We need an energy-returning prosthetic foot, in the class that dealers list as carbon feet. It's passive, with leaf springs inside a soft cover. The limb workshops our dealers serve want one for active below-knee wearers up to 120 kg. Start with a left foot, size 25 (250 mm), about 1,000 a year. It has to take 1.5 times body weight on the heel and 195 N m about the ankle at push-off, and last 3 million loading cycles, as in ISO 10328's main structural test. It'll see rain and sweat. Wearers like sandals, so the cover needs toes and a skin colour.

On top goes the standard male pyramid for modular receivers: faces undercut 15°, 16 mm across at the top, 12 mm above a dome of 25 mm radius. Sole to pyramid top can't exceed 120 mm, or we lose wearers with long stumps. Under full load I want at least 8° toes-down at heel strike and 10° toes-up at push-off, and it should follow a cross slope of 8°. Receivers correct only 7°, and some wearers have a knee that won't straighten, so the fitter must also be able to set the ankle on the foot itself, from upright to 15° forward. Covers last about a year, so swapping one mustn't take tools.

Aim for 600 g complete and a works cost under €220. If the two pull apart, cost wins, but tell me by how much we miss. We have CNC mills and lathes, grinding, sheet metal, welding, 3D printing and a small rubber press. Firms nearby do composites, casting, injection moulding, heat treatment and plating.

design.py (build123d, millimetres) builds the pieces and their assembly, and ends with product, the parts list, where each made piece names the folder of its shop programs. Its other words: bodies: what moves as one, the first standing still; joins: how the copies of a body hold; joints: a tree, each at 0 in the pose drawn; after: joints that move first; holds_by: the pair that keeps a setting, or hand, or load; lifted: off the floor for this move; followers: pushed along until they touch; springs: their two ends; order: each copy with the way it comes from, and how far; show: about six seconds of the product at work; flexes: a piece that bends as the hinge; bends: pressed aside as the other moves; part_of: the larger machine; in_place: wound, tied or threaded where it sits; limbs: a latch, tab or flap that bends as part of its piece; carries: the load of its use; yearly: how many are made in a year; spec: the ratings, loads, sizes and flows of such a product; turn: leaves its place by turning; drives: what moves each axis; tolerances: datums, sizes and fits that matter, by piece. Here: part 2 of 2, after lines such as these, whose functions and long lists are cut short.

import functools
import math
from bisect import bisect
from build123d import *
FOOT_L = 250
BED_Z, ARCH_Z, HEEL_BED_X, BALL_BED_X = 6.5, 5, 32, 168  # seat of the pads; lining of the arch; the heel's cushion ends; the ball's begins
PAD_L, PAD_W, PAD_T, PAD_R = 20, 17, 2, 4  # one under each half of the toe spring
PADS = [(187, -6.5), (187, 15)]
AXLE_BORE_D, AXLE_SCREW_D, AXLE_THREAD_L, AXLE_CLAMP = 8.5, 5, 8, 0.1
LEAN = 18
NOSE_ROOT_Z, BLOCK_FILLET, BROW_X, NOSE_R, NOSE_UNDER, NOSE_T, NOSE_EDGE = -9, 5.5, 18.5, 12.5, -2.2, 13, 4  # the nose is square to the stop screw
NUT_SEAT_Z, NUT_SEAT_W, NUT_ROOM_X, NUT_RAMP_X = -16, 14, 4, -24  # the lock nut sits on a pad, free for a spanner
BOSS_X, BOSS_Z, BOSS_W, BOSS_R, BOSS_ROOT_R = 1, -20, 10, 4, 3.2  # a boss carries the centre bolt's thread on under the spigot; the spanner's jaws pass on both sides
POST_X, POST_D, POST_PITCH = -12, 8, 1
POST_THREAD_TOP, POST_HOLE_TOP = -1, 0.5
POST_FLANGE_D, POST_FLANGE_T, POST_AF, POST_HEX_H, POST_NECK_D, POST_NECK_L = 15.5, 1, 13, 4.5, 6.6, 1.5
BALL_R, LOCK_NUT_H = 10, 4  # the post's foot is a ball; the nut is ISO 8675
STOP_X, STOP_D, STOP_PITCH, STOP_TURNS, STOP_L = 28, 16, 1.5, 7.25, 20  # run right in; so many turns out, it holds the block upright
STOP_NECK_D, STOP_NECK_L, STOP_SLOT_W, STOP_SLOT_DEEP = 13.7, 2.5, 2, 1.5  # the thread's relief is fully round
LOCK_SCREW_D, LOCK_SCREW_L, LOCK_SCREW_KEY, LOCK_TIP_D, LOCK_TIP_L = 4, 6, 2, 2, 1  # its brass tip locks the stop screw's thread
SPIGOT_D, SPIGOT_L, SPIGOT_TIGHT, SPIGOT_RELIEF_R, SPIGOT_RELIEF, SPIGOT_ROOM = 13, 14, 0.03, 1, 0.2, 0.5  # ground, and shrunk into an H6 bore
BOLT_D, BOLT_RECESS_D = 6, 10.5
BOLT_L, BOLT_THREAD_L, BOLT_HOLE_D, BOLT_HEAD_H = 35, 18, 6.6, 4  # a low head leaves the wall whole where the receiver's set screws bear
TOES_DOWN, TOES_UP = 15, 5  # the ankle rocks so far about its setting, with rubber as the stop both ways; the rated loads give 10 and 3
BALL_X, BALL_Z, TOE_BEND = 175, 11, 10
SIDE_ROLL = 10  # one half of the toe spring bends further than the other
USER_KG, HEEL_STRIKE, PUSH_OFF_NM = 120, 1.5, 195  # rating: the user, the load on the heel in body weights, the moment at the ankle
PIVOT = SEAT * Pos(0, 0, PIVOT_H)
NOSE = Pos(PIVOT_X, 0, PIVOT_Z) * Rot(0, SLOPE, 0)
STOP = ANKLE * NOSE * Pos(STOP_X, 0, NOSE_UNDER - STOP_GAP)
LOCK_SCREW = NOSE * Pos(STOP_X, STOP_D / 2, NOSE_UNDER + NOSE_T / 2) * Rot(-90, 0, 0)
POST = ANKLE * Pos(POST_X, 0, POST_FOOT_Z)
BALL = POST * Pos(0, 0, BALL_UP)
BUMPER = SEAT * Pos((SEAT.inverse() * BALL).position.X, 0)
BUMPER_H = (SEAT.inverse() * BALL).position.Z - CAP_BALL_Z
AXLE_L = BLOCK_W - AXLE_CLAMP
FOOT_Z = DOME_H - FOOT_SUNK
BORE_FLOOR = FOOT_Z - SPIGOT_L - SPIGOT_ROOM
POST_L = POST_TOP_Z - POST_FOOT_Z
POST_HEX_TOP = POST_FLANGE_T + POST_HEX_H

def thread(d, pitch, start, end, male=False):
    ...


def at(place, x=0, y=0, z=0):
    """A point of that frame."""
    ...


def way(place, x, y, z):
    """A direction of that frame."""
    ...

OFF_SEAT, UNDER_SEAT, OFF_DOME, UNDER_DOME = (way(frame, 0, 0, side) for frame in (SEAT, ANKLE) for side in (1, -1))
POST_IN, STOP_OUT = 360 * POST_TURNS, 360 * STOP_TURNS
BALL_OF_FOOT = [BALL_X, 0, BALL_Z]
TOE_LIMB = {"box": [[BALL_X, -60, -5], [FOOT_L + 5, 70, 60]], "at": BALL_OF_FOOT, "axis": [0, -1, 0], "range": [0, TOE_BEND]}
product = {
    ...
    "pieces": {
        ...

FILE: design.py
        "Ankle block": {"folder": "ankle_block", "material": "aluminium 7075-T6", "finish": "#101218 anodised",
                        "threads": [thread(POST_D, POST_PITCH, (POST_X, 0, NUT_SEAT_Z), (POST_X, 0, POST_THREAD_TOP)), thread(BOLT_D, 1, (0, 0, BORE_FLOOR), (0, 0, BOSS_Z)),
                                    thread(STOP_D, STOP_PITCH, at(NOSE, STOP_X, 0, NOSE_UNDER), at(NOSE, STOP_X, 0, NOSE_UNDER + NOSE_T)),
                                    thread(LOCK_SCREW_D, 0.7, at(LOCK_SCREW), at(LOCK_SCREW, z=LOCK_SCREW_L))]},
        "Axle": {"folder": "axle", "material": "stainless steel 420", "finish": "stainless steel",
                 "threads": [thread(AXLE_SCREW_D, 0.8, (0, 0, AXLE_L), (0, 0, AXLE_L - AXLE_THREAD_L))]},
        "Pyramid": {"folder": "pyramid", "material": "stainless steel 420", "finish": "polished stainless steel"},
        "Heel post": {"folder": "heel_post", "material": "stainless steel 420", "finish": "polished stainless steel",
                      "threads": [thread(POST_D, POST_PITCH, (0, 0, POST_HEX_TOP + POST_NECK_L), (0, 0, POST_L), True)]},
        "Stop screw": {"folder": "stop_screw", "material": "aluminium 7075-T6", "finish": "#1b1b1e anodised",
                       "threads": [thread(STOP_D, STOP_PITCH, (0, 0, STOP_NECK_L), (0, 0, STOP_L), True)]},
        "Front buffer": {"folder": "front_buffer", "material": "rubber", "finish": "black rubber"},
        "Centre bolt": {"bought": "low head socket screw DIN 6912 M6 x 35, class 10.9, zinc flake", "material": "bolt steel 23MnB4", "finish": "zinc steel", "grams": 9.3,
                        "threads": [thread(BOLT_D, 1, (0, 0, BOLT_THREAD_L - BOLT_L), (0, 0, -BOLT_L), True)]},
        "Lock nut": {"bought": "thin nut ISO 8675 M8 x 1, stainless", "material": "stainless steel 304", "finish": "stainless steel", "grams": 3,
                     "threads": [thread(POST_D, POST_PITCH, (0, 0, 0), (0, 0, LOCK_NUT_H))]},
        "Lock screw": {"bought": "set screw with brass tip M4 x 6, socket 2", "material": "stainless steel 304", "finish": "stainless steel", "grams": 0.4,
                       "threads": [thread(LOCK_SCREW_D, 0.7, (0, 0, LOCK_TIP_L), (0, 0, LOCK_SCREW_L), True)]},
        "Keel bolt": {"bought": "ISO7380 M6x22", "finish": "zinc steel"},  # class 10.9, zinc flake
        "Axle screw": {"bought": "ISO7380 M5x10", "finish": "stainless steel"},
        "Axle washer": {"bought": "large washer ISO7093 M5, 15 x 1, stainless", "material": "stainless steel 304", "finish": "stainless steel", "grams": 1.2},
        "Bush": {"bought": "flanged composite bush 12 x 14 x 9, flange 20", "material": "mild steel strip with sintered bronze and PTFE lining", "finish": "tin-plated steel", "grams": 4},
    },
    # Only the ankle is a pivot. The split toe spring bends and twists all along its length
    "bodies": {
        "inner toe": ["Sole pad-1"],
        "outer toe": ["Sole pad-2"],
        "foot": ["Shell-1", "Sole bed-1", "Toe spring-1", "Heel spring-1", "Heel wedge-1", "Keel-1", "Bush-1", "Bush-2", "Keel bolt-1", "Keel bolt-2", "Heel bumper-1"],
        "ankle": ["Ankle block-1", "Pyramid-1", "Centre bolt-1", "Lock screw-1", "Axle-1", "Axle washer-1", "Axle screw-1"],
        "post": ["Heel post-1"],
        "nut": ["Lock nut-1"],
        "stop": ["Stop screw-1", "Front buffer-1"],
        "cap": ["Bumper cap-1"],
    },
    # Centre bolt, keel bolts and axle screw are set with threadlocker, which also seals their threads and is not listed
    "joins": [
        ["Bush-1", "Keel-1", "press"], ["Bush-2", "Keel-1", "press"], ["Pyramid-1", "Ankle block-1", "press"], ["Front buffer-1", "Stop screw-1", "glue"],
        ["Heel wedge-1", "Heel spring-1", "glue"], ["Sole pad-1", "Toe spring-1", "glue"], ["Sole pad-2", "Toe spring-1", "glue"], ["Heel spring-1", "Shell-1", "snap"],
        ["Shell-1", "Sole bed-1", "overmould"],
    ],
    # The shrink fit shares the receiver's pull with the centre bolt, so it is held between 0.019 and 0.036 tight
    "tolerances": {"Ankle block": {"features": [{"at": [0, SPIGOT_D / 2, FOOT_Z - SPIGOT_L / 2], "size": "H6"}]},
                   "Pyramid": {"features": [{"at": [0, (SPIGOT_D + SPIGOT_TIGHT) / 2, -SPIGOT_L / 2], "size": [0, 0.006]}]}},
    "joints": [
        {"name": "side roll", "type": "hinge", "on": "outer toe", "moves": "foot", "at": [BALL_X, PADS[0][1], BED_Z + PAD_T], "axis": [1, 0, 0], "range": [-SIDE_ROLL, SIDE_ROLL],
         "flexes": "Toe spring-1", "lifted": True},
        {"name": "forefoot", "type": "hinge", "on": "inner toe", "moves": "outer toe", "at": BALL_OF_FOOT, "axis": [0, 1, 0], "range": [0, TOE_BEND], "flexes": "Toe spring-1",
         "lifted": True},  # the leg lifts the heel, and the toes stay on the floor
        {"name": "ankle", "type": "hinge", "on": "foot", "moves": "ankle", "at": at(PIVOT), "axis": [0, 1, 0], "range": [-LEAN - TOES_DOWN, TOES_UP], "holds_by": "load",
         "after": {"lock nut": POST_IN, "heel post": POST_IN}},
        {"name": "heel post", "type": "screw", "on": "ankle", "moves": "post", "at": at(POST), "axis": OFF_DOME, "pitch": POST_PITCH, "range": [0, POST_IN],
         "holds_by": ["Lock nut-1", "Ankle block-1"], "after": {"lock nut": POST_IN}},
        {"name": "front stop", "type": "screw", "on": "ankle", "moves": "stop", "at": at(STOP), "axis": way(STOP, 0, 0, -1), "pitch": STOP_PITCH, "range": [0, STOP_OUT],
         "holds_by": ["Lock screw-1", "Stop screw-1"], "after": {"lock nut": POST_IN, "heel post": POST_IN, "ankle": -LEAN}},
        {"name": "lock nut", "type": "screw", "on": "post", "moves": "nut", "at": at(POST), "axis": UNDER_DOME, "pitch": POST_PITCH, "range": [0, POST_IN]},
        {"name": "cap", "type": "ball", "on": "post", "moves": "cap", "at": at(BALL), "axis": OFF_DOME, "range": [-LEAN, LEAN]},
    ],
    # The foot is passive: it has no motor, board, sensor or cable, and the wearer's weight moves every axis.
    "drives": [],
    "springs": [{"copy": "Heel bumper-1", "from": ["foot", at(BUMPER)], "to": ["cap", at(BUMPER, z=BUMPER_H)]}],
    "bends": [["Front buffer-1", "Toe spring-1"], ["bed toes", "Toe spring-1"]],
    "limbs": [{"name": "shell toes", "of": "Shell-1", **TOE_LIMB}, {"name": "bed toes", "of": "Sole bed-1", **TOE_LIMB}],  # they bend in a curve
    "followers": [{"joint": limb, "between": [limb, "Sole pad-1"], "toward": 1} for limb in ("shell toes", "bed toes")],  # the floor holds them against the pad
    "order": [
        {"group": "module", "steps": [
            {"put": ["Toe spring-1"]},
            {"put": ["Sole pad-1", "Sole pad-2"], "from": [0, 0, -1], "travel": 15},
            {"group": "keel", "steps": [
                {"put": ["Keel-1"]},
                {"put": ["Bush-1"], "from": [0, -1, 0], "travel": 25},
                {"put": ["Bush-2"], "from": [0, 1, 0], "travel": 25}]},
            {"put": ["@keel"], "from": OFF_SEAT, "travel": 35},
            {"group": "heel", "steps": [{"put": ["Heel spring-1"]}, {"put": ["Heel wedge-1"], "from": [0, 0, 1], "travel": 35}]},
            {"put": ["@heel"], "from": UNDER_SEAT, "travel": 40},
            {"put": ["Keel bolt-1", "Keel bolt-2"], "from": UNDER_SEAT, "travel": 35},
            {"put": ["Heel bumper-1"], "from": OFF_SEAT, "travel": 35},
            {"put": ["Bumper cap-1"], "from": OFF_SEAT, "travel": 15},
            {"group": "ankle", "steps": [
                {"put": ["Ankle block-1"]},
                {"put": ["Pyramid-1"], "from": OFF_DOME, "travel": 25},
                {"put": ["Centre bolt-1"], "from": OFF_DOME, "travel": 40},
                {"group": "post", "steps": [{"put": ["Heel post-1"]}, {"put": ["Lock nut-1"], "from": OFF_DOME, "travel": 20}]},
                {"put": ["@post"], "from": UNDER_DOME, "travel": 40},
                {"group": "stop", "steps": [{"put": ["Stop screw-1"]}, {"put": ["Front buffer-1"], "from": way(STOP, 0, 0, -1), "travel": 15}]},
                {"put": ["@stop"], "from": way(STOP, 0, 0, -1), "travel": 35},
                {"put": ["Lock screw-1"], "from": [0, 1, 0], "travel": 20}]},
            {"put": ["@ankle"], "from": OFF_SEAT, "travel": 40},
            {"put": ["Axle-1"], "from": [0, -1, 0], "travel": 45},
            {"put": ["Axle washer-1"], "from": [0, 1, 0], "travel": 15},
            {"put": ["Axle screw-1"], "from": [0, 1, 0], "travel": 20}]},
        {"put": ["@module"]},
        {"group": "shell", "steps": [{"put": ["Sole bed-1"]}, {"put": ["Shell-1"], "in_place": "poured"}]},
        {"put": ["@shell"], "turn": {"at": [215, 0, 14], "axis": [0, -1, 0], "angle": 20}, "from": [1, 0, -0.6], "travel": 170},  # it stretches over the module, toes first, and is pressed down at the heel
    ],
    "show": [
        {"move": {"ankle": -LEAN, "lock nut": POST_IN, "heel post": POST_IN, "front stop": STOP_OUT}, "seconds": 1.5},  # the fitter sets the block upright
        {"move": {"cap.lean": -LEAN}, "seconds": 0.2},  # the cap settles on the bumper
        {"move": {"ankle": -LEAN - 10}, "seconds": 0.7},  # heel strike
        {"move": {"ankle": -LEAN}, "seconds": 0.5},  # standing
        {"move": {"side roll": 5}, "seconds": 0.4},  # on a cross slope
        {"move": {"side roll": -5}, "seconds": 0.6},
        {"move": {"side roll": 0}, "seconds": 0.3},
        {"move": {"ankle": -LEAN + 4}, "seconds": 0.5},  # roll-over
        {"move": {"forefoot": TOE_BEND}, "seconds": 0.8},  # push-off
        {"move": {"ankle": -LEAN, "forefoot": 0}, "seconds": 0.8},
    ],
    "carries": [{"on": ["Pyramid-1"], "newtons": round(USER_KG * 9.81)}],
    "part_of": "lower-limb prosthesis",
    "spec": {"size": [FOOT_L, None, None], "grams": 600,
             "loads": [{"on": "Pyramid-1", "newtons": round(HEEL_STRIKE * USER_KG * 9.81), "way": [0, 0, -1]}, {"joint": "ankle", "newton_metres": PUSH_OFF_NM}]},
}
